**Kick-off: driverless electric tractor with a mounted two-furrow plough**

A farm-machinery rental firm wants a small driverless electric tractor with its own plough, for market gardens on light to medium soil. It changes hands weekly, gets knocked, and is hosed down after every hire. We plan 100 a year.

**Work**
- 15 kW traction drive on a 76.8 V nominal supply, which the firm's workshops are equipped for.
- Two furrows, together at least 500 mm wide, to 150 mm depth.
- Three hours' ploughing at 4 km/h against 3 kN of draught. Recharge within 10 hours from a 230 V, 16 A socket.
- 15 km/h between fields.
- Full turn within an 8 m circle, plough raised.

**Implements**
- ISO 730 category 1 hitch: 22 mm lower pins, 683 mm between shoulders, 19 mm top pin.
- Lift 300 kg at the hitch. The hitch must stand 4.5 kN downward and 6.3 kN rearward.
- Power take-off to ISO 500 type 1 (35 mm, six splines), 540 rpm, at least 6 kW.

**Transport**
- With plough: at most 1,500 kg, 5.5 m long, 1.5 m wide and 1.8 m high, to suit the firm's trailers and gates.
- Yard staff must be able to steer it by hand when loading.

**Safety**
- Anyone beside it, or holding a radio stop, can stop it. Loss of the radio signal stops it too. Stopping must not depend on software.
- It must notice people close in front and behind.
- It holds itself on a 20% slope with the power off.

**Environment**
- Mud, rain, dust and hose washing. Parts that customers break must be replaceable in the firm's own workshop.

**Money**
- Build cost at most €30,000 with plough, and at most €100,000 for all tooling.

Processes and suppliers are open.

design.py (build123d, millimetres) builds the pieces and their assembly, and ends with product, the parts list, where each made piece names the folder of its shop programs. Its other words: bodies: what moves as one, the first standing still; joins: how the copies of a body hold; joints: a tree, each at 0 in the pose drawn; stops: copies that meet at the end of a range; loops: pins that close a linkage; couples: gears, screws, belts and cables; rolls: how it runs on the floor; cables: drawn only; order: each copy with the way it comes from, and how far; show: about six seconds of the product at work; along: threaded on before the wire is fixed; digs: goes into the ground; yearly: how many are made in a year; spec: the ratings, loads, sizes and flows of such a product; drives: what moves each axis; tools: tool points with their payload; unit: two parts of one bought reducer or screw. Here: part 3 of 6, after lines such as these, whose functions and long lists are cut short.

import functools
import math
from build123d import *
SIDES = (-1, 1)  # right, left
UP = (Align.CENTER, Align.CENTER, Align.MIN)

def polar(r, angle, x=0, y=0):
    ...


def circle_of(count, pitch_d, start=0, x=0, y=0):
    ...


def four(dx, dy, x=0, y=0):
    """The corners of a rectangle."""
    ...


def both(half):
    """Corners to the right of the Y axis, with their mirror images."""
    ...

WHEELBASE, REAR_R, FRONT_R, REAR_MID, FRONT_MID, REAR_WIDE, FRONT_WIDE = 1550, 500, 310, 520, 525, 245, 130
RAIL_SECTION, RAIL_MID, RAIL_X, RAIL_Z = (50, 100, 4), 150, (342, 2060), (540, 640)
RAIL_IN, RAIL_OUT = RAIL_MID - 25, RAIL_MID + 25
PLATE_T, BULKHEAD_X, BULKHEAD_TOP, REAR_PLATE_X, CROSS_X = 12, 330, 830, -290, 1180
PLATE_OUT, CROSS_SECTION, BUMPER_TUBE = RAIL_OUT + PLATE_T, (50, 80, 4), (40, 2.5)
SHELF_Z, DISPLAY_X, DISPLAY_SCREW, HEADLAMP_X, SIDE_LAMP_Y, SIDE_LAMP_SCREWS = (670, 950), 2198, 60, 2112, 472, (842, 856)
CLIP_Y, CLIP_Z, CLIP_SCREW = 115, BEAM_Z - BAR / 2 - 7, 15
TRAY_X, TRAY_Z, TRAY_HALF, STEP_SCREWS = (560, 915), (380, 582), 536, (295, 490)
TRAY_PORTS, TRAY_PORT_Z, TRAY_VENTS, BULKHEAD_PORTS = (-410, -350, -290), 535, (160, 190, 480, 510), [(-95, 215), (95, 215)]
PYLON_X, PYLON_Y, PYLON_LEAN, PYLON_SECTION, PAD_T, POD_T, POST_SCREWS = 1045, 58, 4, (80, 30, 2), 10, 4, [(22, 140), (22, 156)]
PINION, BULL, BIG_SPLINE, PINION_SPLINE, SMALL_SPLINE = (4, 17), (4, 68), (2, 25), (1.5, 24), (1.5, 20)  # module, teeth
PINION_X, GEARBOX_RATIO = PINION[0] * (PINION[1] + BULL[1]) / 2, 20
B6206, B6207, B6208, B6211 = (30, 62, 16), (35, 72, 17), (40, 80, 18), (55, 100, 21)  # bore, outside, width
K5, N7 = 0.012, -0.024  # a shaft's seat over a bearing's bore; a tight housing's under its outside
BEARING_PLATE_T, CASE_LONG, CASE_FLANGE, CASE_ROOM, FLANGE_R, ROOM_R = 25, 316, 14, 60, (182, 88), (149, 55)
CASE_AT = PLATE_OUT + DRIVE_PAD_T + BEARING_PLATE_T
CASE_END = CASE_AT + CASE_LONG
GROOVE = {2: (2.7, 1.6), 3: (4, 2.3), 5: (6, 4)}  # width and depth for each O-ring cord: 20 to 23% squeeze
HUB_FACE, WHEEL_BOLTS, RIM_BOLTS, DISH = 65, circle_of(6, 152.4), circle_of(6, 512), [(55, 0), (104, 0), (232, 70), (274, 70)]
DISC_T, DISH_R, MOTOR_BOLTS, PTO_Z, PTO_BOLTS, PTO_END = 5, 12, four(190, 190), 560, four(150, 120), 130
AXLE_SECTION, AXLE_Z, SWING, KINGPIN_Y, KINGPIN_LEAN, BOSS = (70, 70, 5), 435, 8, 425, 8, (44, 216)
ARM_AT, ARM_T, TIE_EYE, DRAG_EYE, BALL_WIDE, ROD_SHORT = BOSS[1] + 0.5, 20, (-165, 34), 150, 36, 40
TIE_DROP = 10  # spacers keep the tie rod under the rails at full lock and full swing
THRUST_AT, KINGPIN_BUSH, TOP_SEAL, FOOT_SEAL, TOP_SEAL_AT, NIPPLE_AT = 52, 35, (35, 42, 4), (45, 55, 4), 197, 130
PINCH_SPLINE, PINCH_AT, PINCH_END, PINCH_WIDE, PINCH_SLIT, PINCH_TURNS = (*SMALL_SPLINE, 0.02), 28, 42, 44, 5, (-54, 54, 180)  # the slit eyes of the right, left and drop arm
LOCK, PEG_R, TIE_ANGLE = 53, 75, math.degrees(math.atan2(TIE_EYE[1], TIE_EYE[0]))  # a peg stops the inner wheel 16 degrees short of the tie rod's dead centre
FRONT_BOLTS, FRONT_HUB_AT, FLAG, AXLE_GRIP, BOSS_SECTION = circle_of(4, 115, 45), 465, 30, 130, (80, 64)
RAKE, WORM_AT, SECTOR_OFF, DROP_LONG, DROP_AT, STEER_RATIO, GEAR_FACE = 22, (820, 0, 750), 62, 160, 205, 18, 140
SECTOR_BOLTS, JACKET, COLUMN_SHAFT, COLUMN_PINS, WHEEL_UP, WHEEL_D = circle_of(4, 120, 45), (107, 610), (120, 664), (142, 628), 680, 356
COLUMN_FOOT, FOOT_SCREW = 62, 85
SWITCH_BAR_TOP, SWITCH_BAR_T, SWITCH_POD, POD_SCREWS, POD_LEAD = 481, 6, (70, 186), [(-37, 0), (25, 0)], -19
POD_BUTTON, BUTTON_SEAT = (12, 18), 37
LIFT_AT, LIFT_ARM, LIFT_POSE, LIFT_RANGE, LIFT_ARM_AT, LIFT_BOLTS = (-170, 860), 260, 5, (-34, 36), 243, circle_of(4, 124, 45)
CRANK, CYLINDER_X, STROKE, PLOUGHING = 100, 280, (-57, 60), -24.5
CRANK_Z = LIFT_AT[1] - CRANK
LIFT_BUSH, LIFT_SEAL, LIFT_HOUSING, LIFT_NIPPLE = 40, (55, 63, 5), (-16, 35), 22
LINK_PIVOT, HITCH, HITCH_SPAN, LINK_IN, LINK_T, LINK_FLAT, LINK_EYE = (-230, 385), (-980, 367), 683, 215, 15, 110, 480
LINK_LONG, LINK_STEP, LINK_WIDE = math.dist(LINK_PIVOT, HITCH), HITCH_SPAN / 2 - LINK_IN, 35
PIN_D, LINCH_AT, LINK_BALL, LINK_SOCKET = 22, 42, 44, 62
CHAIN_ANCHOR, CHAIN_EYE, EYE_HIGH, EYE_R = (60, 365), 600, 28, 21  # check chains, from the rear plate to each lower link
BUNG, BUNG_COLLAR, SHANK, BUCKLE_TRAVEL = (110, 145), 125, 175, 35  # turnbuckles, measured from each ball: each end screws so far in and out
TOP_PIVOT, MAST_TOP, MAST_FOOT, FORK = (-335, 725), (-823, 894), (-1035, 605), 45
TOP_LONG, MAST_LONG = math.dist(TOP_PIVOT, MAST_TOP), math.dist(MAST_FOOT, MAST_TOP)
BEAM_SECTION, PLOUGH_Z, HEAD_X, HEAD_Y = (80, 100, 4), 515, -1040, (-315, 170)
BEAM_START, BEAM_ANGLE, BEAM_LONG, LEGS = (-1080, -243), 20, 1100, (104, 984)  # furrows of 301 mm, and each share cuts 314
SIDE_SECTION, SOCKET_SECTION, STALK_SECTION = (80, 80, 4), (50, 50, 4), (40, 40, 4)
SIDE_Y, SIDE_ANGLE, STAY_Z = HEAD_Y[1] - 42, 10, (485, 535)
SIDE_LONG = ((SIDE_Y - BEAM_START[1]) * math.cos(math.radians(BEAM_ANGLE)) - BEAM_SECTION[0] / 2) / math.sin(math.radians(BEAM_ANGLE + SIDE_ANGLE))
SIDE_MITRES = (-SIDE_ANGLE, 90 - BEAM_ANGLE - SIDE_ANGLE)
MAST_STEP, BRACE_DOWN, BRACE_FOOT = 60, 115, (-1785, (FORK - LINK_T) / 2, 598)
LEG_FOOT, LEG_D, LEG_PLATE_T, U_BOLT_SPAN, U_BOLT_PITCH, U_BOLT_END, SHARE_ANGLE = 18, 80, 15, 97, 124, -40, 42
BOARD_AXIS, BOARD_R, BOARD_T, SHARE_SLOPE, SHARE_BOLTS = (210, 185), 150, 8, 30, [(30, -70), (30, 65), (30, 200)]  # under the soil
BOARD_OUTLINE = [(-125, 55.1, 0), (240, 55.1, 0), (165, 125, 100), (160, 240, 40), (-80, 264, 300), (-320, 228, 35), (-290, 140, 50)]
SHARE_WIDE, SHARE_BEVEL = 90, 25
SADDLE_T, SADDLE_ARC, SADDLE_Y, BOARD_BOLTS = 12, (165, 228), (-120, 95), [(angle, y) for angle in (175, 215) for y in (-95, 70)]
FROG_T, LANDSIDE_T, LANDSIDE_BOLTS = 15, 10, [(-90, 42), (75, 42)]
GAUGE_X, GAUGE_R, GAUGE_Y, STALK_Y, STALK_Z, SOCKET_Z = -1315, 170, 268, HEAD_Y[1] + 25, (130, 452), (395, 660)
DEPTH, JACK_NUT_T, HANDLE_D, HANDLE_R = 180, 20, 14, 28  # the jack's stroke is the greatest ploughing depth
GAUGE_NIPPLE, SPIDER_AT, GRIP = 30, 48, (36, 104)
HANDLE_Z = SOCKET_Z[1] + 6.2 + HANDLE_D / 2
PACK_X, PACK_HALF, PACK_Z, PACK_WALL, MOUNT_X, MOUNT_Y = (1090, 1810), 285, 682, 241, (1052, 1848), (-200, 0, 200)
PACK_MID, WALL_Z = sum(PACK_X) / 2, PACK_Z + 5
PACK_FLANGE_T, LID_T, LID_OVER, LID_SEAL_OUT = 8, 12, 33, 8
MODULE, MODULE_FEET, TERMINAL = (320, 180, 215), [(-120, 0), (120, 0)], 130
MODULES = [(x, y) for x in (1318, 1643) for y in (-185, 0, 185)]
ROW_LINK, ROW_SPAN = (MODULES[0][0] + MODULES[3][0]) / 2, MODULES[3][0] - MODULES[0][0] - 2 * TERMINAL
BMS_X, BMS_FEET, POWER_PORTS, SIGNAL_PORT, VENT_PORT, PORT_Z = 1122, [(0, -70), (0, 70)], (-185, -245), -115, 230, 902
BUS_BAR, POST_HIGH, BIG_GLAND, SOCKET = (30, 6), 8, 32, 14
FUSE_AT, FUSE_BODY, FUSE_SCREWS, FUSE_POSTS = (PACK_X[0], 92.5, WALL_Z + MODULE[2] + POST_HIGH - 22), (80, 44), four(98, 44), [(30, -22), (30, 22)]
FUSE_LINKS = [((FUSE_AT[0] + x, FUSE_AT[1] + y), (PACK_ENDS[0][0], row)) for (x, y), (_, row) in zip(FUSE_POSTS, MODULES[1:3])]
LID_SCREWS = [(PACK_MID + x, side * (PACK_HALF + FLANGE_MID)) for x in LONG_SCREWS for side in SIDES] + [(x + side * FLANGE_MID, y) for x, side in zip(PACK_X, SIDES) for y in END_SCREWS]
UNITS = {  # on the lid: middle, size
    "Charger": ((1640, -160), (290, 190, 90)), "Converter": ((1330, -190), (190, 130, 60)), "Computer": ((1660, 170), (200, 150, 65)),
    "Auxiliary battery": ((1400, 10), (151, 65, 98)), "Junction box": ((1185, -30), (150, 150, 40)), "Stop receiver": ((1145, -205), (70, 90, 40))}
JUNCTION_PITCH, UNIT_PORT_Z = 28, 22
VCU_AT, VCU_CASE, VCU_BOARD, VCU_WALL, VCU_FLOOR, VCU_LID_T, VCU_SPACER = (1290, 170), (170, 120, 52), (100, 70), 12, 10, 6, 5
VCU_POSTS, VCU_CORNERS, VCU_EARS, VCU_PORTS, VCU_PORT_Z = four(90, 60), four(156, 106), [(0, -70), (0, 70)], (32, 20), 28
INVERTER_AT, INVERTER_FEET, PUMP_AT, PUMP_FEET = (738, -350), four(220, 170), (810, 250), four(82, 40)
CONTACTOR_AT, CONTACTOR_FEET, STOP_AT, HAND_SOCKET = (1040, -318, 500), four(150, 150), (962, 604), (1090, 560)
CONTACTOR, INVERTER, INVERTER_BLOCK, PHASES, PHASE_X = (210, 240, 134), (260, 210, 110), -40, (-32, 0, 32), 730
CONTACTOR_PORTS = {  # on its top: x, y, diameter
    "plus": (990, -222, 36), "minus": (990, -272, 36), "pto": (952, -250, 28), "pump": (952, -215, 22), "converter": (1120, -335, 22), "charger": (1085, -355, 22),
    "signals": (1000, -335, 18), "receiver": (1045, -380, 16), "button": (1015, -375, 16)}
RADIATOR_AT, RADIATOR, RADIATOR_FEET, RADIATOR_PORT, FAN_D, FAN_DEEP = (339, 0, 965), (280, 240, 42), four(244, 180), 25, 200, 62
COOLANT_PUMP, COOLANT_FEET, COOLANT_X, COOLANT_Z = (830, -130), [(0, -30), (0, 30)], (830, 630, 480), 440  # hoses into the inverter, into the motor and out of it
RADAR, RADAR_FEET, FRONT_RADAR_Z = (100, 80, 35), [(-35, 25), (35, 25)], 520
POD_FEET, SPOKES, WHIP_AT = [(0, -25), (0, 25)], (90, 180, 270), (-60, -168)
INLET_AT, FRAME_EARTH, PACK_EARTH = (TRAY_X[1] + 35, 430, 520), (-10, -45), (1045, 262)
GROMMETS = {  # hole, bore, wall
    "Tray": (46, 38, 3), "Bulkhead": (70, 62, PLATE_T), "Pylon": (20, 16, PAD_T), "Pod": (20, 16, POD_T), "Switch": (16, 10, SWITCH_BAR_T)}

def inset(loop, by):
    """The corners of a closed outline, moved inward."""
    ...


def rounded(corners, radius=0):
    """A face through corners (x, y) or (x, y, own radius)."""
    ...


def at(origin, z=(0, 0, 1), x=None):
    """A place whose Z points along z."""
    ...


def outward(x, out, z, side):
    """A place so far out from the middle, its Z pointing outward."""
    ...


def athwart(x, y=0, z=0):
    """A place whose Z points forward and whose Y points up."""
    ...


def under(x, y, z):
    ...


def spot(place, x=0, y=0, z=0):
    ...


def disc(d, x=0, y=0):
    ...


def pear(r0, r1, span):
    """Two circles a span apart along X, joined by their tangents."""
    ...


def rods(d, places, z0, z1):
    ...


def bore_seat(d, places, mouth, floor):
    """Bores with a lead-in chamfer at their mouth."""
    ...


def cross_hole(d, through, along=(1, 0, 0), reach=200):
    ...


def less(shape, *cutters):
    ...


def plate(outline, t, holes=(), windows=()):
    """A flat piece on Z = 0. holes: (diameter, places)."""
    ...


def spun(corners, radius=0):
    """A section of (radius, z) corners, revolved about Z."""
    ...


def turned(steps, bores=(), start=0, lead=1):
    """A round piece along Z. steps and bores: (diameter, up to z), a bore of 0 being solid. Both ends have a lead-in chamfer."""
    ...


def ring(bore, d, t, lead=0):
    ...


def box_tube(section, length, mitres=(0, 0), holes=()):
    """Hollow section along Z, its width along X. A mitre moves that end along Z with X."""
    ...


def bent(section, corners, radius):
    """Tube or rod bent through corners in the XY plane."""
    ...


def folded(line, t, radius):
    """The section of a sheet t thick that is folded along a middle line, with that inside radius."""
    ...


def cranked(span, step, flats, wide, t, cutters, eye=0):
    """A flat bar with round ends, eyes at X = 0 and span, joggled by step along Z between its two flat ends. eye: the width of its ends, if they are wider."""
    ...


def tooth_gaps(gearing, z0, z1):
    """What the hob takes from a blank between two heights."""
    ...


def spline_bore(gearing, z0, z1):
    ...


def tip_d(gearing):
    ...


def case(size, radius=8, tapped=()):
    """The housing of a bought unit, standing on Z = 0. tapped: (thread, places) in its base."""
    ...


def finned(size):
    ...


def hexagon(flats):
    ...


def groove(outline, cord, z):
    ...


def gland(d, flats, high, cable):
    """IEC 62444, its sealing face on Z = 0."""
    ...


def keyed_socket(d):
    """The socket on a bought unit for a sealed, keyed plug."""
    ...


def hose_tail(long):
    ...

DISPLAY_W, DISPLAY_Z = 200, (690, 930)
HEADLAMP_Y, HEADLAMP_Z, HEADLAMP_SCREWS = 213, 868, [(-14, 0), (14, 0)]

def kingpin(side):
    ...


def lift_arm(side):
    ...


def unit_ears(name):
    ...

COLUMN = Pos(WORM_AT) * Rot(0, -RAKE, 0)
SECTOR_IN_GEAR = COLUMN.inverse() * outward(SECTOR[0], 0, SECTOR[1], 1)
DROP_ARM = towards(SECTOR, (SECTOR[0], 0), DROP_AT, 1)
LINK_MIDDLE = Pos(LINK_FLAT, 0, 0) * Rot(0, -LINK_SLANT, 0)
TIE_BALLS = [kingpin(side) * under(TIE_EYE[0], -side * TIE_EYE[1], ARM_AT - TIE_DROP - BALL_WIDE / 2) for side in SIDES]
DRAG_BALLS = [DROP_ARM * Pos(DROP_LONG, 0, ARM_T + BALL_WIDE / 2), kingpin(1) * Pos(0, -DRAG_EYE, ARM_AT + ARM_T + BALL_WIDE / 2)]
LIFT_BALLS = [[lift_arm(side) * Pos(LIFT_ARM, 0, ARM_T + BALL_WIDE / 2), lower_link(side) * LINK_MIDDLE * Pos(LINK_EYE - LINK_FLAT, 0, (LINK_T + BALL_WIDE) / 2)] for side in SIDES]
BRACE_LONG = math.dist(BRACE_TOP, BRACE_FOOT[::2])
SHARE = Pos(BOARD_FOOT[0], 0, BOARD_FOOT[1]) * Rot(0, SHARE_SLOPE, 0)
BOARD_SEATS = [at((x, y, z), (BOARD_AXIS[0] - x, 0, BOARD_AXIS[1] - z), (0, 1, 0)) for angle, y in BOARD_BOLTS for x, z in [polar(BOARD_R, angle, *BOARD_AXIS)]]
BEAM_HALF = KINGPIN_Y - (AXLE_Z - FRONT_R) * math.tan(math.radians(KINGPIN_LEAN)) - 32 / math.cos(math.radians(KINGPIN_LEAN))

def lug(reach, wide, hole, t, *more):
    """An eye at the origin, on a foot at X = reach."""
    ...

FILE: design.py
def make_pto_guard():
    """Master shield over the top and both sides of the stub."""
    with BuildPart() as part:
        extrude(Plane.YZ * folded([(42, 1.5), (92, 1.5), (92, 30)], 3, 3), 95, both=True)
        extrude(Pos(0, 0, 16) * folded(both([(112, -25), (112, 92)]), 3, 3), 109, dir=(0, 0, 1))
        add(rods(13.5, PTO_BOLTS[2:], 0, 3), mode=Mode.SUBTRACT)
    return part.part


def make_axle_beam():
    return box_tube(AXLE_SECTION, 2 * BEAM_HALF, (KINGPIN_LEAN, -KINGPIN_LEAN), [cross_hole(50, (0, 0, BEAM_HALF), (0, 1, 0)), cross_hole(8, (0, 0, BEAM_HALF + 80), (0, 1, 0))])


def make_pivot_sleeve():
    return ring(41 + N7, 49.9, 92, 1)


def make_flanged_bush():  # all bronze bushes are drawn with the bore that they have once pressed in
    return turned([(50, 0), (41.05, 30)], [(35.05, 30)], -3.5, 0.5)


def make_pivot_seal():
    """A V-ring on the sleeve's end and the bush's flange; its lip wipes the cradle plate."""
    return spun([(24.8, 3), (29, 3), (29, -0.5), (26.5, -0.5), (30.5, -3.4), (30, -4.2), (24.8, -1.5)])


def make_kingpin_bush():
    return ring(35.05, 41.05, KINGPIN_BUSH, 0.5)


def flagged_pin(d, grip):
    """Its spigot, under Z = 0, is plug-welded in a flag."""
    return turned([(15.8, 0), (d, grip + 3)], start=-5)


def make_pin_flag():
    return plate(pear(20, 12, FLAG), 5, [(16, [(0, 0)]), (9, [(FLAG, 0)])])


def make_axle_pin():
    """Grease runs from a nipple in its end to the room between the bushes."""
    end = AXLE_GRIP + 3
    return less(flagged_pin(34.95, AXLE_GRIP), *rods(6, [(0, 0)], end - 9, end), *rods(5, [(0, 0)], end - 58, end), cross_hole(4, (0, 0, end - 55), (0, 1, 0)))


def make_kingpin_boss():
    """Its skirt covers the thrust bearing; a seal at each end keeps the grease in."""
    foot, high, middle = BOSS[0], BOSS[1] - BOSS[0], [(0, 0)]
    return less(plate(rounded(four(*BOSS_SECTION)), high), *bore_seat(FOOT_SEAL[1], middle, 0, 5), *rods(52.4, middle, 0, THRUST_AT + 12 - foot), *bore_seat(41 + N7, middle, THRUST_AT + 12 - foot, high),
                *bore_seat(TOP_SEAL[1], middle, high, TOP_SEAL_AT - foot), cross_hole(6, (25, 0, NIPPLE_AT - foot), reach=25))


def make_steering_stop():
    """It stands on the beam against the boss: X runs inward from the kingpin, Y up it."""
    beam = lambda x: (AXLE_Z + AXLE_SECTION[0] / 2 - FRONT_R) / math.cos(math.radians(KINGPIN_LEAN)) + x * math.tan(math.radians(KINGPIN_LEAN))
    boss, top = BOSS_SECTION[1] / 2, ARM_AT - 2.5
    return plate(rounded([(boss, beam(boss) + 8), (boss + 8, beam(boss + 8)), (105, beam(105)), (85, top, 6), (boss, top)]), PLATE_T)


def make_kingpin():
    top = ARM_AT + ARM_T
    blank = turned([(35.04, 34), (FOOT_SEAL[0], THRUST_AT), (34.98, ARM_AT - 15), (26, ARM_AT), (tip_d(SMALL_SPLINE), top)], [(0, top - 20), (10, top)], -36)
    return less(blank, tooth_gaps(SMALL_SPLINE, ARM_AT, top))


def make_spindle():
    """Z outward from the kingpin's axis."""
    hub = FRONT_HUB_AT - KINGPIN_Y
    blank = turned([(60, hub - 6), (45, hub), (B6207[0], hub + 18), (34, hub + 80), (B6206[0], hub + 92), (16.5, hub + 97), (20, hub + 126)], start=-34, lead=1.5)
    return less(blank, cross_hole(35, (0, 0, 0), (1, 0, -math.tan(math.radians(KINGPIN_LEAN)))))


def make_front_hub():
    return less(turned([(92, 80), (139, 94), (79.8, 104)], [(B6207[1] + N7, B6207[2]), (64, 19), (54, 80), (B6206[1] + N7, 104)]), *rods(12, FRONT_BOLTS, 80, 94))


def make_hub_cap():
    return spun([(30.5, -7), (31.3, -5), (31.3, 0), (34, 0), (34, 2), (28, 28, 6), (0, 28), (0, 25), (25, 25, 4), (27.5, 0), (27.5, -7)])


def make_front_rim():
    """4J x 14 with its pressed centre, Z outward from the tyre's middle."""
    face = FRONT_HUB_AT + 94 - FRONT_MID
    half = [(163, 18), (178, 30), (178, 51), (197, 54), (197, 61), (194, 61), (194, 57), (175, 54), (175, 32), (160, 20)]
    centre = [(160, 8), (140, 10), (105, face + 16), (82, face + 4), (40, face + 4), (40, face), (83, face), (104, face + 11), (138, 6), (160, 4)]
    return less(spun([(r, -z) for r, z in half[::-1]] + half + centre), *rods(13, FRONT_BOLTS, 0, 60), *rods(24, circle_of(8, 250, 22.5), 0, 60))


def make_front_tyre():
    half, r = FRONT_WIDE / 2, FRONT_R
    wall = [(178, 32, 0), (178, 51, 0), (198, 54, 0), (245, half + 4, 90), (r - 16, half - 8, 10), (r - 7, 33, 3), (r - 20, 29, 2), (r - 19, 22, 2), (r, 18, 3)]
    return spun(wall + [(a, -z, k) for a, z, k in wall[::-1]])


def steering_arm(side, eyes, turn):
    """A bolt across the slit draws the eye tight on its spline."""
    slit = Rot(0, 0, turn)
    with BuildPart(mode=Mode.PRIVATE) as part:
        Cylinder(28, ARM_T, align=UP)
        extrude(slit * rounded([(0, -PINCH_WIDE / 2), (PINCH_END, -PINCH_WIDE / 2, 3), (PINCH_END, PINCH_WIDE / 2, 3), (0, PINCH_WIDE / 2)]), ARM_T)
        for x, y in eyes:
            extrude(Rot(0, 0, math.degrees(math.atan2(-side * y, x))) * pear(26, 20, math.hypot(x, y)), ARM_T, dir=(0, 0, 1))
        add([spline_bore(PINCH_SPLINE, 0, ARM_T), *rods(16.5, [(x, -side * y) for x, y in eyes], 0, ARM_T), slit * cross_hole(10.5, (PINCH_AT, 0, ARM_T / 2), (0, 1, 0), 30)], mode=Mode.SUBTRACT)
        extrude(slit * rounded(four(50, PINCH_SLIT, 25)), ARM_T, mode=Mode.SUBTRACT)
        if TIE_EYE in eyes:
            add(rods(12, [polar(PEG_R, -side * TIE_ANGLE)], 0, ARM_T), mode=Mode.SUBTRACT)
    return part.part


def make_right_steering_arm():
    return steering_arm(-1, [TIE_EYE], PINCH_TURNS[0])


def make_left_steering_arm():
    return steering_arm(1, [TIE_EYE, (0, DRAG_EYE)], PINCH_TURNS[1])


def make_drop_arm():
    return steering_arm(1, [(DROP_LONG, 0)], PINCH_TURNS[2])


def make_arm_washer():
    return plate(disc(46), 5, [(11, [(0, 0)])])


def make_rod_end():
    """M16 female; Z runs along its shank from the ball."""
    with BuildPart() as part:
        Cylinder(21, 13, rotation=(0, 90, 0))
        add(spun([(0, 17), (6, 17), (11, 30), (11, 54), (13, 56), (13, 64), (8, 64), (8, 34), (0, 34)]))
        Sphere(14.3, rotation=(0, 90, 0), mode=Mode.SUBTRACT)
    return part.part


def make_rod_ball():
    return link_ball(28.5, 16.1, BALL_WIDE, 19.2)


def link_rod(pair, d):
    """M16 at both ends; Z = 0 at the first ball."""
    span = (pair[1].position - pair[0].position).length
    return turned([(16, 80), (13, 85), (d, span - 85), (13, span - 80), (16, span - ROD_SHORT)], start=ROD_SHORT, lead=1.5)


def make_tie_rod():
    return link_rod(TIE_BALLS, 20)


def make_tie_spacer():
    return ring(17, 25, TIE_DROP)


def make_drag_link():
    return link_rod(DRAG_BALLS, 20)


def make_steering_gear():
    """In the column's frame: the worm on Z, the sector shaft ahead of it, the motor on the right."""
    sector = SECTOR_IN_GEAR
    with BuildPart() as part:
        add([sector * turned([(156, 50), (110, GEAR_FACE - 24), (150, GEAR_FACE), (60, DROP_AT - 20)], start=-40), turned([(72, COLUMN_FOOT - 2)], start=-80),
             outward(0, 0, -25, -1) * turned([(70, 60), (96, 210)])])
        add(rods(70, [(0, 0)], COLUMN_FOOT, 120), mode=Mode.SUBTRACT)
        add(turned([(66, COLUMN_FOOT), (43.9, JACKET[0] - 2)], start=50))
        add([*rods(34.1, [(0, 0)], 20, 108), *(sector * hole for hole in (*rods(36.1, [(0, 0)], 0, DROP_AT), *rods(10, SECTOR_BOLTS, GEAR_FACE - 24, GEAR_FACE))),
             sector * rods(90, [(0, 0)], -15.1, 15.1)[0], *rods(34.1, [(0, 0)], -40, 30)], mode=Mode.SUBTRACT)
    return part.part


def make_steering_worm():
    return less(turned([(34, 160)], [(0, COLUMN_SHAFT[0]), (20.05, 160)], -40), cross_hole(6, (0, 0, COLUMN_PINS[0])))


def make_sector_shaft():
    top = DROP_AT + ARM_T
    return less(turned([(89, 15), (36, DROP_AT), (tip_d(SMALL_SPLINE), top)], [(0, top - 20), (10, top)], -15), tooth_gaps(SMALL_SPLINE, DROP_AT, top))


def make_column_shaft():
    return less(turned([(20, COLUMN_SHAFT[1])], start=COLUMN_SHAFT[0]), *(cross_hole(6, (0, 0, z)) for z in COLUMN_PINS))


def make_column_foot():
    top = JACKET[0] + 5
    return less(turned([(64, top)], [(44, JACKET[0]), (50.3, top)], COLUMN_FOOT), cross_hole(8, (0, 0, FOOT_SCREW), (0, 1, 0)))


def make_column_jacket():
    return turned([(50, JACKET[1])], [(44, JACKET[1])], JACKET[0], 0)


def make_column_bush():
    """Its flange is caught between the jacket and the wheel's hub."""
    return turned([(43.7, 0), (49, 3)], [(20.1, 3)], -25)


def wheel_pad(inward):
    """The hexagon of the wheel's middle, so far inside its trim's edge."""
    return rounded(inset(both([(25, -64), (52, 0), (25, 64)]), inward), 16 - inward)


def make_steering_wheel():
    with BuildPart() as part:
        Torus(WHEEL_D / 2 - 16, 16)
        add(turned([(34, -40), (70, -30)], start=JACKET[1] + 3.6 - WHEEL_UP, lead=3))
        extrude(Pos(0, 0, -36) * wheel_pad(8), 36)
        for angle in SPOKES:
            extrude(Rot(0, 0, angle) * (Plane.XZ * rounded([(30, -34), (162, -9), (162, 5), (30, -20)])), 21, both=True)
            extrude(Rot(0, 0, angle) * Pos(0, 0, -10) * rounded([(130, -23), (142, -26, 12), (152, -46), (160, 0), (152, 46), (142, 26, 12), (130, 23)]), 18)
        add([*rods(20.05, [(0, 0)], -70, COLUMN_SHAFT[1] - WHEEL_UP), cross_hole(6, (0, 0, COLUMN_PINS[1] - WHEEL_UP))], mode=Mode.SUBTRACT)
    return part.part


def make_wheel_trim():
    with BuildPart() as part:
        extrude(Pos(0, 0, -18) * wheel_pad(0), 15)
        for angle in SPOKES:
            extrude(Rot(0, 0, angle) * (Plane.XZ * rounded([(43, -17.5), (128, -1.4), (128, 2), (43, -10)])), 19, both=True)
            extrude(Rot(0, 0, angle) * (Plane.XZ * rounded([(30, -34), (162, -9), (162, 5), (30, -20)])), 21.1, both=True, mode=Mode.SUBTRACT)
        extrude(wheel_pad(7.9), 40, both=True, mode=Mode.SUBTRACT)
    return part.part


def make_switch_bar():
    x, y = SWITCH_POD
    half = [(-42, 40), (x - 45, y - 30), (x - 45, y + 30), (x + 42, y + 30), (x + 42, y - 30), (42, 40)]
    return plate(rounded(half + [(a, -b) for a, b in half[::-1]], 10), SWITCH_BAR_T,
                 [(50.2, [(0, 0)]), (4.5, [(x + a, side * y) for a, _ in POD_SCREWS for side in SIDES]), (GROMMETS["Switch"][0], [(x + POD_LEAD, side * y) for side in SIDES])])


def make_right_switch_pod():
    x, y = POD_BUTTON
    with BuildPart() as part:
        extrude(rounded([(-52, -52), (10, -52), (62, -24), (62, 24), (10, 52), (-52, 52)], 8), 46)
        split(bisect_by=Plane(origin=(-5, 0, 46), z_dir=(0.25, 0, 1)), keep=Keep.BOTTOM)
        extrude(Pos(-28, 0, 26) * rounded(four(36.2, 92.2)), 20, mode=Mode.SUBTRACT)
        extrude(Pos(0, 0, 28) * rounded([(0, -42), (48, -20), (48, -12), (0, -16)], 2), 20, mode=Mode.SUBTRACT)
        extrude(Pos(0, 0, 16) * rounded([(POD_LEAD, -3), (x, y - 3), (x, y + 3), (POD_LEAD, 3)]), 6, mode=Mode.SUBTRACT)
        add([*rods(3.4, POD_SCREWS, 0, 19), *rods(21, [(POD_LEAD, 0)], 0, 26), *rods(19.2, [POD_BUTTON], 14, 46), *rods(24.4, [POD_BUTTON], BUTTON_SEAT, 46)], mode=Mode.SUBTRACT)
    return part.part


def make_left_switch_pod():
    return mirror(make_right_switch_pod(), Plane.XZ)


def make_key_bank():
    with BuildPart() as part:
        Box(36, 92, 19, align=UP)
        for y in (-34.5, -11.5, 11.5, 34.5):
            extrude(Plane.XZ.offset(y) * rounded([(-16, 19), (16, 19), (15, 24), (0, 24), (-15, 28)]), 9.5, both=True)
    return part.part


# ---------------------------------------------------------------- lift and linkage
def make_lift_shaft():
    root, end, spline, shoulder = LIFT_ARM_AT, LIFT_ARM_AT + ARM_T, tip_d(BIG_SPLINE), PLATE_OUT + LIFT_HOUSING[0] - 1
    blank = turned([(spline, -root), (44.5, 17 - root), (54.95, -shoulder), (60, shoulder), (54.95, root - 17), (44.5, root), (spline, end)], [(16, 36 - end), (0, end - 36), (16, end)], -end)
    return less(blank, tooth_gaps(BIG_SPLINE, -end, -root), tooth_gaps(BIG_SPLINE, root, end))


def make_lift_crank():
    return plate(pear(50, 30, CRANK), 15, [(60.2, [(0, 0)]), (25, [(CRANK, 0)]), (8, [(CRANK - FLAG, 0)])])


def make_lift_housing():
    return less(turned([(75, 0), (149, 12), (84, LIFT_HOUSING[1])], [(LIFT_SEAL[1] + N7, LIFT_HOUSING[1])], LIFT_HOUSING[0]), *rods(13.5, LIFT_BOLTS, 0, 12), cross_hole(6, (-30, 0, LIFT_NIPPLE), reach=20))


def make_lift_bush():
    """Z as in its housing, between the two seals."""
    start = LIFT_HOUSING[0] + LIFT_SEAL[2]
    return less(turned([(LIFT_SEAL[1] + 0.06, start + LIFT_BUSH)], [(55.05, start + LIFT_BUSH)], start, 0.5), cross_hole(6, (-30, 0, LIFT_NIPPLE), reach=20))


def make_lift_collar():
    return ring(55.2, 69, LIFT_ARM_AT - PLATE_OUT - LIFT_HOUSING[1] - 0.5)


def make_lift_arm():
    return less(plate(pear(48, 24, LIFT_ARM), ARM_T, [(16.5, [(LIFT_ARM, 0)])]), spline_bore(BIG_SPLINE, 0, ARM_T))


def buckle_tube(span):
    """The body of a turnbuckle between two balls; Z = 0 at the first."""
    return turned([(32, span - BUNG_COLLAR)], [(24, span - BUNG_COLLAR)], BUNG_COLLAR, 0)


def make_tube_bung():
    """Z = 0 at the ball; its hexagon takes the spanner that turns the tube."""
    with BuildPart() as part:
        add(turned([(23.6, BUNG[1])], start=BUNG[0]))
        extrude(Pos(0, 0, BUNG[0]) * hexagon(36), BUNG_COLLAR - BUNG[0])
        add(rods(20, [(0, 0)], *BUNG), mode=Mode.SUBTRACT)
    return part.part


def ball_end(ball, eye, wide):
    """M20 male; Z runs along its shank from the ball."""
    with BuildPart(mode=Mode.PRIVATE) as part:
        Cylinder(eye / 2, wide, rotation=(0, 90, 0))
        add(turned([(20, SHANK)], start=ball / 2 + 3))
        Sphere(ball / 2 + 0.05, rotation=(0, 90, 0), mode=Mode.SUBTRACT)
    return part.part


def link_ball(d, bore, wide, collar):
    with BuildPart(mode=Mode.PRIVATE) as part:
        Sphere(d / 2)
        Cylinder(collar / 2, wide)
        Box(2 * d, 2 * d, wide, mode=Mode.INTERSECT)
        Hole(bore / 2)
    return part.part


def make_lift_rod():
    return buckle_tube((LIFT_BALLS[0][1].position - LIFT_BALLS[0][0].position).length)


def make_lower_link():
    eye = LINK_EYE - LINK_FLAT
    slots = [LINK_MIDDLE * Solid.extrude(Pos((a + b) / 2, 0, -20) * rounded(four(b - a, 24), 10), (0, 0, 40)) for a, b in ((80, eye - 45), (eye + 40, 462))]
    return cranked(LINK_LONG, LINK_STEP, (LINK_FLAT, LINK_FLAT), 66, LINK_T,
                   [*rods(LINK_SOCKET + 0.3, [(0, 0), (LINK_LONG, 0)], -20, 200), *slots,
                    *(LINK_MIDDLE * rods(d, [(x, 0)], -20, 20)[0] for d, x in ((16.5, eye), (12, CHAIN_EYE - LINK_FLAT)))], eye=94)


def make_link_boss():
    """The weld-in socket of a lower link's ball."""
    with BuildPart() as part:
        add(turned([(LINK_SOCKET, 11)], start=-11))
        Sphere(LINK_BALL / 2 + 0.05, mode=Mode.SUBTRACT)
    return part.part


def make_cylinder_barrel():
    """Z runs from the base eye toward the rod; the piston is drawn 190 along. Oil lifts, the plough's weight lowers, and the rod's side breathes through a filter."""
    with BuildPart() as part:
        add(turned([(76, 310)], [(0, 190 + STROKE[0]), (63, 220 + STROKE[1]), (35.1, 310)], 50))
        extrude(Plane.YZ * rounded([(-28, -28, 24), (28, -28, 24), (28, 52, 0), (-28, 52, 0)]), 15, both=True)
        with Locations((0, 48, 110)):
            Box(44, 30, 70)
        add(at((0, 36, 270), (0, 1, 0)) * turned([(16, 14)]))
        add(cross_hole(25, (0, 0, 0)), mode=Mode.SUBTRACT)
    return part.part


def make_cylinder_rod():
    eye = CYLINDER_X - LIFT_AT[0]
    with BuildPart() as part:
        add(turned([(62.9, 220), (35, eye - 62), (29, eye - 20)], start=190))
        with Locations((0, 0, eye)):
            Cylinder(26, 30, rotation=(0, 90, 0))
        add(cross_hole(25, (0, 0, eye)), mode=Mode.SUBTRACT)
    return part.part


def make_cylinder_pin():
    return flagged_pin(24.8, 61)


def make_top_link_pin():
    """ISO 730 category 1: 19 mm."""
    return flagged_pin(19, FORK + 2 * PLATE_T)


def make_top_link_tube():
    return buckle_tube(TOP_LONG)


# ---------------------------------------------------------------- plough
def make_head_beam():
    return box_tube(BEAM_SECTION, HEAD_Y[1] - HEAD_Y[0], holes=[cross_hole(8, (0, 50, 240), (0, 1, 0), 10)])  # drain


def make_main_beam():
    return box_tube(BEAM_SECTION, BEAM_LONG, (BEAM_ANGLE, 0), [cross_hole(8, (0, 50, 500), (0, 1, 0), 10)])  # drain


def make_side_beam():
    return box_tube(SIDE_SECTION, SIDE_LONG, SIDE_MITRES, [cross_hole(8, (0, 40, 100), (0, 1, 0), 10)])  # drain


def make_beam_cap():
    return plate(rounded(four(78, 98), 8), 3)


def make_hitch_plate():
    x, z = HEAD_X - HITCH[0], PLOUGH_Z - HITCH[1]
    return plate(rounded([(-22, -42, 25), (52, -20, 25), (x + 48, z + 54, 8), (x - 46, z + 54, 8), (x - 46, z - 54, 20)]), PLATE_T, [(45.2, [(0, 0)])])


def make_hitch_bar():
    return ring(29, 45, HITCH_SPAN - 20)


def make_hitch_pin():
    """ISO 730 category 1: 22 mm, its shoulder at Z = 0."""
    return less(turned([(28.7, -10), (40, 0), (PIN_D, LINCH_AT + 16)], start=-70), cross_hole(12, (0, 0, LINCH_AT)))


def make_pin_washer():
    return plate(disc(46), 4, [(25.5, [(0, 0)])])


def make_mast_bar():
    return cranked(MAST_LONG, MAST_STEP, (180, 65), 56, PLATE_T, [*rods(19.5, [(0, 0)], -20, 20), *rods(8, [(FLAG, 0)], -20, 20), *rods(16.5, [(BRACE_DOWN, 0), (MAST_LONG, 0)], -20, 100)])


def make_mast_lug():
    return lug(MAST_FOOT[1] - PLOUGH_Z - 50, 44, 16.5, PLATE_T)


def make_brace():
    return plate(rounded(four(BRACE_LONG + 40, 40, BRACE_LONG / 2), 16), LINK_T, [(16.5, [(0, 0), (BRACE_LONG, 0)])])


def make_brace_lug():
    return lug(BRACE_FOOT[2] - PLOUGH_Z - 50, 48, 16.5, PLATE_T)


def make_brace_spacer():
    return ring(17, 25, FORK - LINK_T)


def make_leg():
    return ring(68, LEG_D, PLOUGH_Z - 50 - LEG_PLATE_T - LEG_FOOT)


def make_leg_plate():
    return plate(rounded(four(U_BOLT_PITCH + 50, U_BOLT_SPAN + 50), 12), LEG_PLATE_T, [(17.5, four(U_BOLT_PITCH, U_BOLT_SPAN))])


def make_u_bolt():
    """Its bends have the radius of the beam's corners."""
    return bent(disc(16), both([(U_BOLT_SPAN / 2, U_BOLT_END), (U_BOLT_SPAN / 2, BEAM_SECTION[1] + 8)]), 16)


def countersink():
    """For an M10 screw whose head is flush with Z = 0."""
    return spun([(0, -30), (6, -30), (6, -5.2), (13.2, 2), (0, 2)])


def mouldboard_face():
    arc = Edge.make_three_point_arc(*((x, -400, z) for x, z in (polar(BOARD_R, a, *BOARD_AXIS) for a in (130, 190, 250))))
    return (Face.extrude(arc, (0, 800, 0)) & Solid.extrude(Plane.YZ * rounded(BOARD_OUTLINE), (300, 0, 0))).face()


def make_mouldboard():
    with BuildPart() as part:
        thicken(mouldboard_face(), BOARD_T, normal_override=(-1, 0, 0))
        add([place * countersink() for place in BOARD_SEATS], mode=Mode.SUBTRACT)
    return part.part


def share_outline():
    return rounded([(1, -125), (SHARE_WIDE, -140), (SHARE_WIDE, 330), (1, 242)], 3)


def make_share():  # under the soil
    with BuildPart() as part:
        extrude(share_outline(), 10)
        split(bisect_by=Plane(origin=(SHARE_WIDE, 0, 1), z_dir=(math.tan(math.radians(SHARE_BEVEL)), 0, 1)), keep=Keep.BOTTOM)
        with Locations(*((x, y, 10) for x, y in SHARE_BOLTS)):
            CounterSinkHole(5.5, 11.2, counter_sink_angle=90)
    return part.part


def make_frog_plate():  # under the soil
    return plate(rounded([(2, -105), (60, -105), (60, 285), (2, 230)], 6), 10, [(10, SHARE_BOLTS)])


def make_frog_rib():  # under the soil
    back = [polar(BOARD_R + BOARD_T + SADDLE_T, a, *BOARD_AXIS) for a in (203, 220, 270 - SHARE_SLOPE)]
    seat_line = [tuple(spot(SHARE, x, 0, -20))[::2] for x in (0, 50)]
    with BuildPart() as part:
        with BuildSketch():
            with BuildLine():
                ThreePointArc(back)
                Polyline(back[2], *seat_line, (160, 6), (LEG_D / 2, LEG_FOOT), (LEG_D / 2, back[0][1]), back[0])
            make_face()
        extrude(amount=FROG_T, dir=(0, 0, 1))
    return part.part


def make_frog_saddle():  # under the soil
    """The mouldboard is bolted to it."""
    x, z = BOARD_AXIS
    with BuildPart() as part:
        add(outward(x, SADDLE_Y[0], z, 1) * ring(2 * (BOARD_R + BOARD_T), 2 * (BOARD_R + BOARD_T + SADDLE_T), SADDLE_Y[1] - SADDLE_Y[0]))
        extrude(Plane.XZ * rounded([BOARD_AXIS, *(polar(300, angle, x, z) for angle in SADDLE_ARC)]), 200, both=True, mode=Mode.INTERSECT)
        add([place * rods(10, [(0, 0)], -30, 0)[0] for place in BOARD_SEATS], mode=Mode.SUBTRACT)
    return part.part


def make_frog_side():  # under the soil
    """It stands along the furrow's wall, props the share's point against the leg and carries the landside."""
    ahead = lambda x: (x + LEG_D / 2 * math.cos(math.radians(SHARE_ANGLE))) / math.sin(math.radians(SHARE_ANGLE))
    seat_line = [(ahead(p.X), p.Z) for p in (spot(SHARE, x, 0, -20) for x in (50, 2))]
    return plate(rounded([(-120, 6, 8), (seat_line[0][0], 6), *seat_line, (110, 110, 30), (-40, 110, 20), (-120, 68, 8)]), FROG_T, [(10, LANDSIDE_BOLTS)])


def make_landside():  # under the soil
    return less(plate(rounded([(-260, 3), (190, 3), (110, 85), (-260, 70)], 8), LANDSIDE_T), *(under(x, y, 0) * countersink() for x, y in LANDSIDE_BOLTS))

def make_socket_stay():
    """From the socket's face, on Y = 0, to the side beam."""
    beam = lambda x: SIDE_Y + (GAUGE_X + x - BEAM_START[0]) * math.tan(math.radians(SIDE_ANGLE)) + SIDE_SECTION[0] / 2 / math.cos(math.radians(SIDE_ANGLE)) - HEAD_Y[1]
    return plate(rounded([(-20, 0), (-65, beam(-65)), (65, beam(65)), (20, 0)]), 10)


def make_stalk_socket():
    return box_tube(SOCKET_SECTION, SOCKET_Z[1] - SOCKET_Z[0])


def make_socket_cap():
    return plate(rounded(four(50, 50), 8), 6, [(24.3, [(0, 0)])])


def make_stalk():
    foot, top = STALK_Z
    return box_tube(STALK_SECTION, top - foot, holes=[cross_hole(25, (0, 0, GAUGE_R - foot), (0, 1, 0))])


def make_stalk_nut():
    return plate(rounded(four(41, 41), 6), JACK_NUT_T, [(16, [(0, 0)])])


def make_depth_screw():
    """M16; Z as on the plough. Its collar bears under the socket's cap."""
    collar = STALK_Z[1] + JACK_NUT_T + DEPTH
    blank = turned([(13, STALK_Z[1] - 1), (16, collar - 5), (13, collar), (32, SOCKET_Z[1] - 0.1), (24, HANDLE_Z + 15)], start=STALK_Z[1] - 12)
    return less(blank, cross_hole(6, (0, 0, STALK_Z[1] - 3)), cross_hole(HANDLE_D, (0, 0, HANDLE_Z)))


def handle_line():
    return [(-24, 0), (75, 0), (75, 100)]


def make_stalk_handle():
    return bent(disc(HANDLE_D), handle_line(), HANDLE_R)


def make_gauge_axle():
    """Z = 0 on the stalk's face."""
    return less(turned([(24.9, 0), (35, 17.6), (24.9, 108)], start=-44), cross_hole(6, (0, 0, 95.8)))


def make_gauge_hub():
    return less(ring(32, 45, 70, 1), cross_hole(6, (20, 0, GAUGE_NIPPLE), reach=10))


def make_gauge_spider():
    with BuildPart() as part:
        Cylinder(50, 6, align=UP)
        with PolarLocations(GAUGE_R / 2, 3, 60):
            Box(GAUGE_R, 70, 6, align=UP)
        Cylinder(GAUGE_R - 5.05, 6, align=UP, mode=Mode.INTERSECT)
        Hole(22.6)
    return part.part


def make_gauge_rim():
    return ring(2 * GAUGE_R - 10, 2 * GAUGE_R, 70)


def make_battery_floor():
    return plate(rounded(four(MOUNT_X[1] - MOUNT_X[0] + 50, 2 * PACK_HALF + 22, PACK_MID), 12), 5, [
        (13.5, [(x, y) for x in MOUNT_X for y in MOUNT_Y]), (9, [(x + a, y) for x, y in MODULES for a, _ in MODULE_FEET] + [(BMS_X, y) for _, y in BMS_FEET]), (5, [PACK_EARTH])])


def pack_wall(long, holes=(), windows=()):
    return plate(rounded(four(long, PACK_WALL, 0, WALL_Z + PACK_WALL / 2)), 3, holes, windows)


def make_battery_side():
    return pack_wall(PACK_X[1] - PACK_X[0] + 6)


def make_battery_front():
    return pack_wall(2 * PACK_HALF)


def make_battery_back():
    _, y, z = FUSE_AT
    return pack_wall(2 * PACK_HALF, [(BIG_GLAND + 0.3, [(port, PORT_Z) for port in (*POWER_PORTS, VENT_PORT)]), (12.3, [(SIGNAL_PORT, PORT_Z)]), (6.6, [(y + a, z + b) for a, b in FUSE_SCREWS])],
                     [rounded(four(FUSE_BODY[0] + 1, FUSE_BODY[1] + 1, y, z), 6)])


def pack_line(out):
    """The box's opening, grown by so much."""
    return rounded(four(PACK_X[1] - PACK_X[0] + 2 * out, 2 * (PACK_HALF + out), PACK_MID), 12 + out)


def make_battery_flange():
    return plate(pack_line(LID_OVER), PACK_FLANGE_T, [(6, LID_SCREWS)], [pack_line(0)])


def lid_feet():
    return [(x + a, y + b) for name, ((x, y), _) in UNITS.items() for a, b in unit_ears(name)]


def make_battery_lid():
    """The holes for the units are blind."""
    feet = lid_feet() + [(VCU_AT[0] + a, VCU_AT[1] + b) for a, b in VCU_EARS]
    return less(plate(pack_line(LID_OVER), LID_T, [(6.6, LID_SCREWS)]), groove(pack_line(LID_SEAL_OUT), 5, 0), *rods(5, feet, LID_T - 9, LID_T))


def make_battery_vent():
    with BuildPart() as part:
        add(gland(BIG_GLAND, 36, 12, 26))
        extrude(Pos(0, 0, 10) * disc(30), 3)
    return part.part


def make_mains_inlet():
    return turned([(BIG_GLAND, 0), (44, 8), (39, 12), (43, 30)], start=-14)


def make_cable_clip():
    """A P-clip round Z, its ear toward +X."""
    with BuildPart() as part:
        Cylinder(7, 12)
        with Locations((CLIP_SCREW / 2 + 3, 6)):
            Box(CLIP_SCREW + 6, 2, 12)
        add([*rods(10, [(0, 0)], -6, 6), cross_hole(5.3, (CLIP_SCREW, 0, 0), (0, 1, 0))], mode=Mode.SUBTRACT)
    return part.part


def make_rubber_mount():
    return turned([(12, 0), (50, 30)], [(0, 14), (12, 30)], -PLATE_T)


def make_cell_module():
    posts = [(side * TERMINAL, 0) for side in SIDES]
    with BuildPart() as part:
        add([case(MODULE, tapped=(8, MODULE_FEET)), *rods(24, posts, MODULE[2], MODULE[2] + POST_HIGH)])
        add(rods(8, posts, MODULE[2] - 8, MODULE[2] + POST_HIGH), mode=Mode.SUBTRACT)
    return part.part


def bus_bar(span):
    return plate(rounded(four(span + 26, BUS_BAR[0]), 10), BUS_BAR[1], [(9, [(side * span / 2, 0) for side in SIDES])])


def make_short_bus_bar():
    return bus_bar(ROW_SPAN)


def fuse_posts():
    """In the socket's frame, whose Z points into the box."""
    return [at((y, FUSE_BODY[1] / 2, x), (0, 1, 0)) for x, y in FUSE_POSTS]


def make_fuse_socket():
    """Its gasketed flange lies inside the back wall."""
    with BuildPart() as part:
        extrude(Pos(0, 0, -10) * rounded(four(*FUSE_BODY), 6), 58)
        extrude(rounded(four(114, 62), 8), 10)
        add([*rods(6, FUSE_SCREWS, 0, 10), *(post * rods(8, [(0, 0)], -16, 0)[0] for post in fuse_posts())], mode=Mode.SUBTRACT)
        extrude(Pos(0, -4, -10) * rounded(four(66, 26), 4), 26, mode=Mode.SUBTRACT)
    return part.part


def make_pack_fuse():
    """The service plug: pulled by its handle, it takes the fuse with it and splits the pack."""
    with BuildPart() as part:
        extrude(Pos(0, 0, -45) * rounded(four(*FUSE_BODY), 6), 35)
        extrude(Pos(0, -4, -10) * rounded(four(66, 26), 4), 25)
        extrude(Plane.XZ * (rounded(four(70, 30, 0, -52), 6) - rounded(four(54, 16, 0, -52), 4)), 6, both=True)
    return part.part


def make_fuse_bus_bar():
    return bus_bar(math.dist(*FUSE_LINKS[0]))


def make_long_bus_bar():
    return bus_bar(MODULES[2][1])


def unit_sockets(name):
    """Places and diameters of a unit's sockets, about its middle."""
    long, wide, high = UNITS[name][1]
    end = lambda side, y=0: at((side * long / 2, y, UNIT_PORT_Z), (side, 0, 0))
    flank = lambda side, x=0: outward(x, wide / 2, UNIT_PORT_Z, side)
    return {"Charger": [(flank(-1), 22), (flank(1, -60), 22)],
            "Converter": [(flank(-1), 22), (flank(1, 20), 22)],
            "Computer": [(end(-1, 45), 20), *((flank(-1, 30 * k), 16) for k in range(-2, 3))],
            "Auxiliary battery": [(flank(1, -50), 20)],
            "Junction box": [(end(1, -35), 22), (end(1, 55), 20), (flank(1, -50), 26), *((Pos(JUNCTION_PITCH * (k // 5 - 2), JUNCTION_PITCH * (k % 5 - 2), high), 16) for k in range(25))],
            "Stop receiver": [(Pos(0, JUNCTION_PITCH * k, high), 16) for k in (-1, 0, 1)]}[name]


def lid_unit(name):
    size = UNITS[name][1]
    with BuildPart(mode=Mode.PRIVATE) as part:
        add([finned(size) if size[0] > 180 else case(size, 4), plate(rounded(four(size[0] + 40, 40), 6), 4, [(5.5, unit_ears(name))])])
        add([place * keyed_socket(d) for place, d in unit_sockets(name)])
    return part.part


def make_inverter():
    """On its own cold plate. The block on top takes the supply; phases, resolver and coolant leave toward the motor."""
    (x, y), floor, (_, wide, high) = INVERTER_AT, TRAY_Z[0] + 3, INVERTER
    inboard = lambda along, z: outward(along - x, wide / 2, z - floor, 1)
    with BuildPart() as part:
        add([case(INVERTER, tapped=(8, INVERTER_FEET)), Pos(INVERTER_BLOCK - 30, 0, high) * case((60, 180, 68))])
        add([athwart(INVERTER_BLOCK, port - y, TRAY_PORT_Z - floor) * keyed_socket(28) for port in TRAY_PORTS])
        add([*(inboard(PHASE_X, COOLANT_Z - phase) * keyed_socket(24) for phase in PHASES), inboard(678, 480) * keyed_socket(16), *(inboard(along, COOLANT_Z) * hose_tail(22) for along in COOLANT_X[:2])])
    return part.part


def make_radiator():
    """Z points forward; the fan behind it draws through the core and blows out under the deck."""
    wide, high, deep = RADIATOR
    with BuildPart() as part:
        add([case(RADIATOR, tapped=(8, RADIATOR_FEET)), turned([(90, -40), (FAN_D, 0)], start=-FAN_DEEP), at((80, high / 2, deep / 2), (0, 1, 0)) * turned([(28, 8), (38, 16)])])
        add([under(0, 0, -FAN_DEEP) * keyed_socket(16), *(Pos(side * RADIATOR_PORT, -side * (high / 2 - 18), deep) * hose_tail(22) for side in SIDES)])
        with Locations((0, 0, deep)), GridLocations(12, 1, 20, 1):
            Box(7, high - 72, 16, mode=Mode.SUBTRACT)
        add([Pos(0, 0, -40) * ring(d, d + 14, 30) for d in range(100, FAN_D - 14, 24)], mode=Mode.SUBTRACT)
    return part.part


def make_coolant_pump():
    with BuildPart() as part:
        add([case((70, 90, 78), 20, (8, COOLANT_FEET)), outward(0, 45, COOLANT_Z - TRAY_Z[0] - 3, -1) * hose_tail(22), Pos(0, 30, 78) * hose_tail(22)])
    return part.part


def make_radar():
    with BuildPart() as part:
        add([case(RADAR, 6, (8, RADAR_FEET)), athwart(RADAR[0] / 2, -15, RADAR[2] / 2) * keyed_socket(16)])
    return part.part


def make_contactor_unit():
    """The inverter's plugs reach its back through the tray's grommets."""
    (x, y, z), (long, wide, high) = CONTACTOR_AT, CONTACTOR
    with BuildPart() as part:
        add([case(CONTACTOR, tapped=(8, CONTACTOR_FEET)), *(Pos(a - x, b - y, high) * keyed_socket(d) for a, b, d in CONTACTOR_PORTS.values())])
        add([at((-long / 2, port - y, TRAY_PORT_Z - z), (-1, 0, 0)) * keyed_socket(28) for port in TRAY_PORTS])
        add(outward(HAND_SOCKET[0] - x, wide / 2, HAND_SOCKET[1] - z, -1) * keyed_socket(28))
        add(cross_hole(22, (STOP_AT[0] - x, -wide / 2, STOP_AT[1] - z), (0, 1, 0), 24), mode=Mode.SUBTRACT)
    return part.part


def make_stop_button():
    return spun([(0, -20), (11, -20), (11, 0), (18, 0), (18, 24), (30, 26), (30, 44, 10), (0, 47)])


def make_power_pack():
    """Valve block in the middle, motor and tank along Y, the brakes' accumulator behind."""
    with BuildPart() as part:
        add([case((130, 70, 160), tapped=(8, PUMP_FEET)), outward(0, 30, 85, -1) * turned([(126, 210)], lead=6), outward(0, 30, 85, 1) * turned([(156, 235)], lead=10)])
        add(at((-65, 0, 42), (-1, 0, 0)) * spun([(0, 0), (12, 0), (12, 12), (35, 12, 20), (35, 100, 20), (0, 100)]))
    return part.part


def controller_line(out):
    """The case's pocket, grown by so much."""
    return rounded(four(*(size - 2 * (VCU_WALL - out) for size in VCU_CASE[:2])), 20 + out)


def make_controller_case():
    """Sealed by an O-ring under its lid; the board's plugs pass in through the threads of the two sockets."""
    long, wide, high = VCU_CASE
    with BuildPart() as part:
        Box(long, wide, high, align=UP)
        Box(long, wide + 36, VCU_FLOOR, align=UP)
        extrude(Pos(0, 0, VCU_FLOOR) * controller_line(0), high, mode=Mode.SUBTRACT)
        add([groove(controller_line(5), 3, high - GROOVE[3][1]), *rods(3, VCU_POSTS, 2.5, VCU_FLOOR), *rods(5, VCU_CORNERS, high - 14, high), *rods(5.5, VCU_EARS, 0, VCU_FLOOR),
             *(cross_hole(d, (side * long / 2, 0, VCU_PORT_Z), reach=VCU_WALL + 1) for d, side in zip(VCU_PORTS, SIDES))], mode=Mode.SUBTRACT)
    return part.part


def panel_socket(d):
    """It screws into a wall and seals on its flange."""
    with BuildPart(mode=Mode.PRIVATE) as part:
        add([turned([(d, 0)], start=-9, lead=0), Pos(0, 0, 5) * keyed_socket(d - 6)])
        extrude(hexagon(d + 4), 5)
    return part.part


def make_controller_lid():
    return plate(rounded(four(*VCU_CASE[:2]), 2), VCU_LID_T, [(5.5, VCU_CORNERS)])


def make_controller_board():
    return plate(rounded(four(*VCU_BOARD)), 1.6, [(3.2, VCU_POSTS), (3, [(-43.3, -8.35), (-43.3, 8.35), (43.3, 0)])])  # pegs of the Micro-Fit 3.0 sockets


def make_display():
    return case((36, DISPLAY_W + 16, DISPLAY_Z[1] - DISPLAY_Z[0] + 20), 4, (6, [(0, side * DISPLAY_SCREW) for side in SIDES]))


def make_headlamp():
    """It hangs from Z = 0 by its bracket."""
    drop = SHELF_Z[1] - HEADLAMP_Z
    with BuildPart() as part:
        add([athwart(-25, 0, -drop) * spun([(0, 0), (22, 0), (30, 20), (30, 58), (24, 60), (14, 69), (0, 72)]), under(0, 0, 0) * plate(rounded(four(44, 16), 4), drop - 10)])
        add(rods(6, HEADLAMP_SCREWS, -15, 0), mode=Mode.SUBTRACT)
    return part.part


def make_side_lamp():
    """Z outward; its end face on X = 0 is screwed to the rib."""
    with BuildPart() as part:
        extrude(Pos(58, 0, -12) * rounded(four(116, 24), 5), 48)
        add(rods(11, [(13 + 18 * k, 0) for k in range(6)], 36, 39))
        add([cross_hole(6, (0, z - sum(SIDE_LAMP_SCREWS) / 2, 0), reach=14) for z in SIDE_LAMP_SCREWS], mode=Mode.SUBTRACT)
    return part.part


def pod_unit(size):
    """Its socket reaches up through the pod's base."""
    with BuildPart(mode=Mode.PRIVATE) as part:
        add([case(size, 5, (6, POD_FEET)), *rods(12, [(0, 0)], -POD_T - 2, 0)])
    return part.part


def make_camera():
    with BuildPart() as part:
        add([pod_unit((60, 170, 42)), *(athwart(28, side * 60, 21) * turned([(28, 12)]) for side in SIDES)])
    return part.part


def make_whip_antenna():
    coil = [(r, 120 + 6 * k + dz) for k in range(8) for r, dz in ((2, 0), (6, 1.5), (6, 3), (2, 4.5))]
    return spun([(0, -14), (4, -14), (4, 0), (16, 0), (15, 8), (4, 26), (2, 60), *coil, (1.5, 240), (0, 240)])


if __name__ == "__main__":
    def pair(piece, x, out, z):
        return [outward(x, out, z, side) * piece for side in SIDES]

    def on(places, piece, points=((0, 0),), z=0, flip=False):
        """Copies at the points of each place, so far along its Z."""
        return [place * (under if flip else Pos)(x, y, z) * piece for place in places for x, y in points]

    here = [Pos()]
    drives = [outward(0, CASE_AT, REAR_R, side) for side in SIDES]
    pinions = [outward(PINION_X, CASE_AT, REAR_R, side) for side in SIDES]
    brakes = [at((PINION_X, side * RAIL_OUT, REAR_R), (0, -side, 0), (side, 0, 0)) for side in SIDES]
    discs = [at((0, side * (CASE_END + HUB_FACE), REAR_R), (0, -side, 0)) for side in SIDES]
    cone = Vector(DISH[2][0] - DISH[1][0], 0, DISH[2][1]).normalized()
    spokes = [d * Rot(0, 0, a) * at((DISH[1][0] + DISC_T * cone.Z, -5, -DISC_T * cone.X), (0, 1, 0), tuple(cone)) for d in discs for a in range(30, 360, 60)]
    motor = athwart(RAIL_X[0], 0, REAR_R)
    pto = at((REAR_PLATE_X + PLATE_T, 0, PTO_Z), (-1, 0, 0), (0, -1, 0))
    kingpins = [kingpin(side) for side in SIDES]
    front_hubs = [outward(WHEELBASE, FRONT_HUB_AT, FRONT_R, side) for side in SIDES]
    arms = [k * Pos(0, 0, ARM_AT) for k in kingpins] + [DROP_ARM]
    pinches = [arm * Rot(0, 0, turn) * outward(PINCH_AT, PINCH_WIDE / 2, ARM_T / 2, side) for arm, turn, side in zip(arms, PINCH_TURNS, (1, -1, 1))]
    pivot_ends = [at((WHEELBASE + end * 46, 0, AXLE_Z), (-end, 0, 0)) for end in SIDES]
    axle_pin = at((WHEELBASE - AXLE_GRIP / 2, 0, AXLE_Z), (1, 0, 0), (0, 0, 1))
    switch_pods = [COLUMN * Pos(SWITCH_POD[0], side * SWITCH_POD[1], SWITCH_BAR_TOP) for side in SIDES]
    lift_housings = [outward(LIFT_AT[0], PLATE_OUT, LIFT_AT[1], side) for side in SIDES]
    shaft_ends = [d * Pos(0, 0, CASE_LONG + HUB_FACE + DISC_T) for d in drives] + [lift_arm(side) * Pos(0, 0, ARM_T) for side in SIDES]
    cylinder = at((CYLINDER_X, 0, CRANK_Z), (-1, 0, 0))
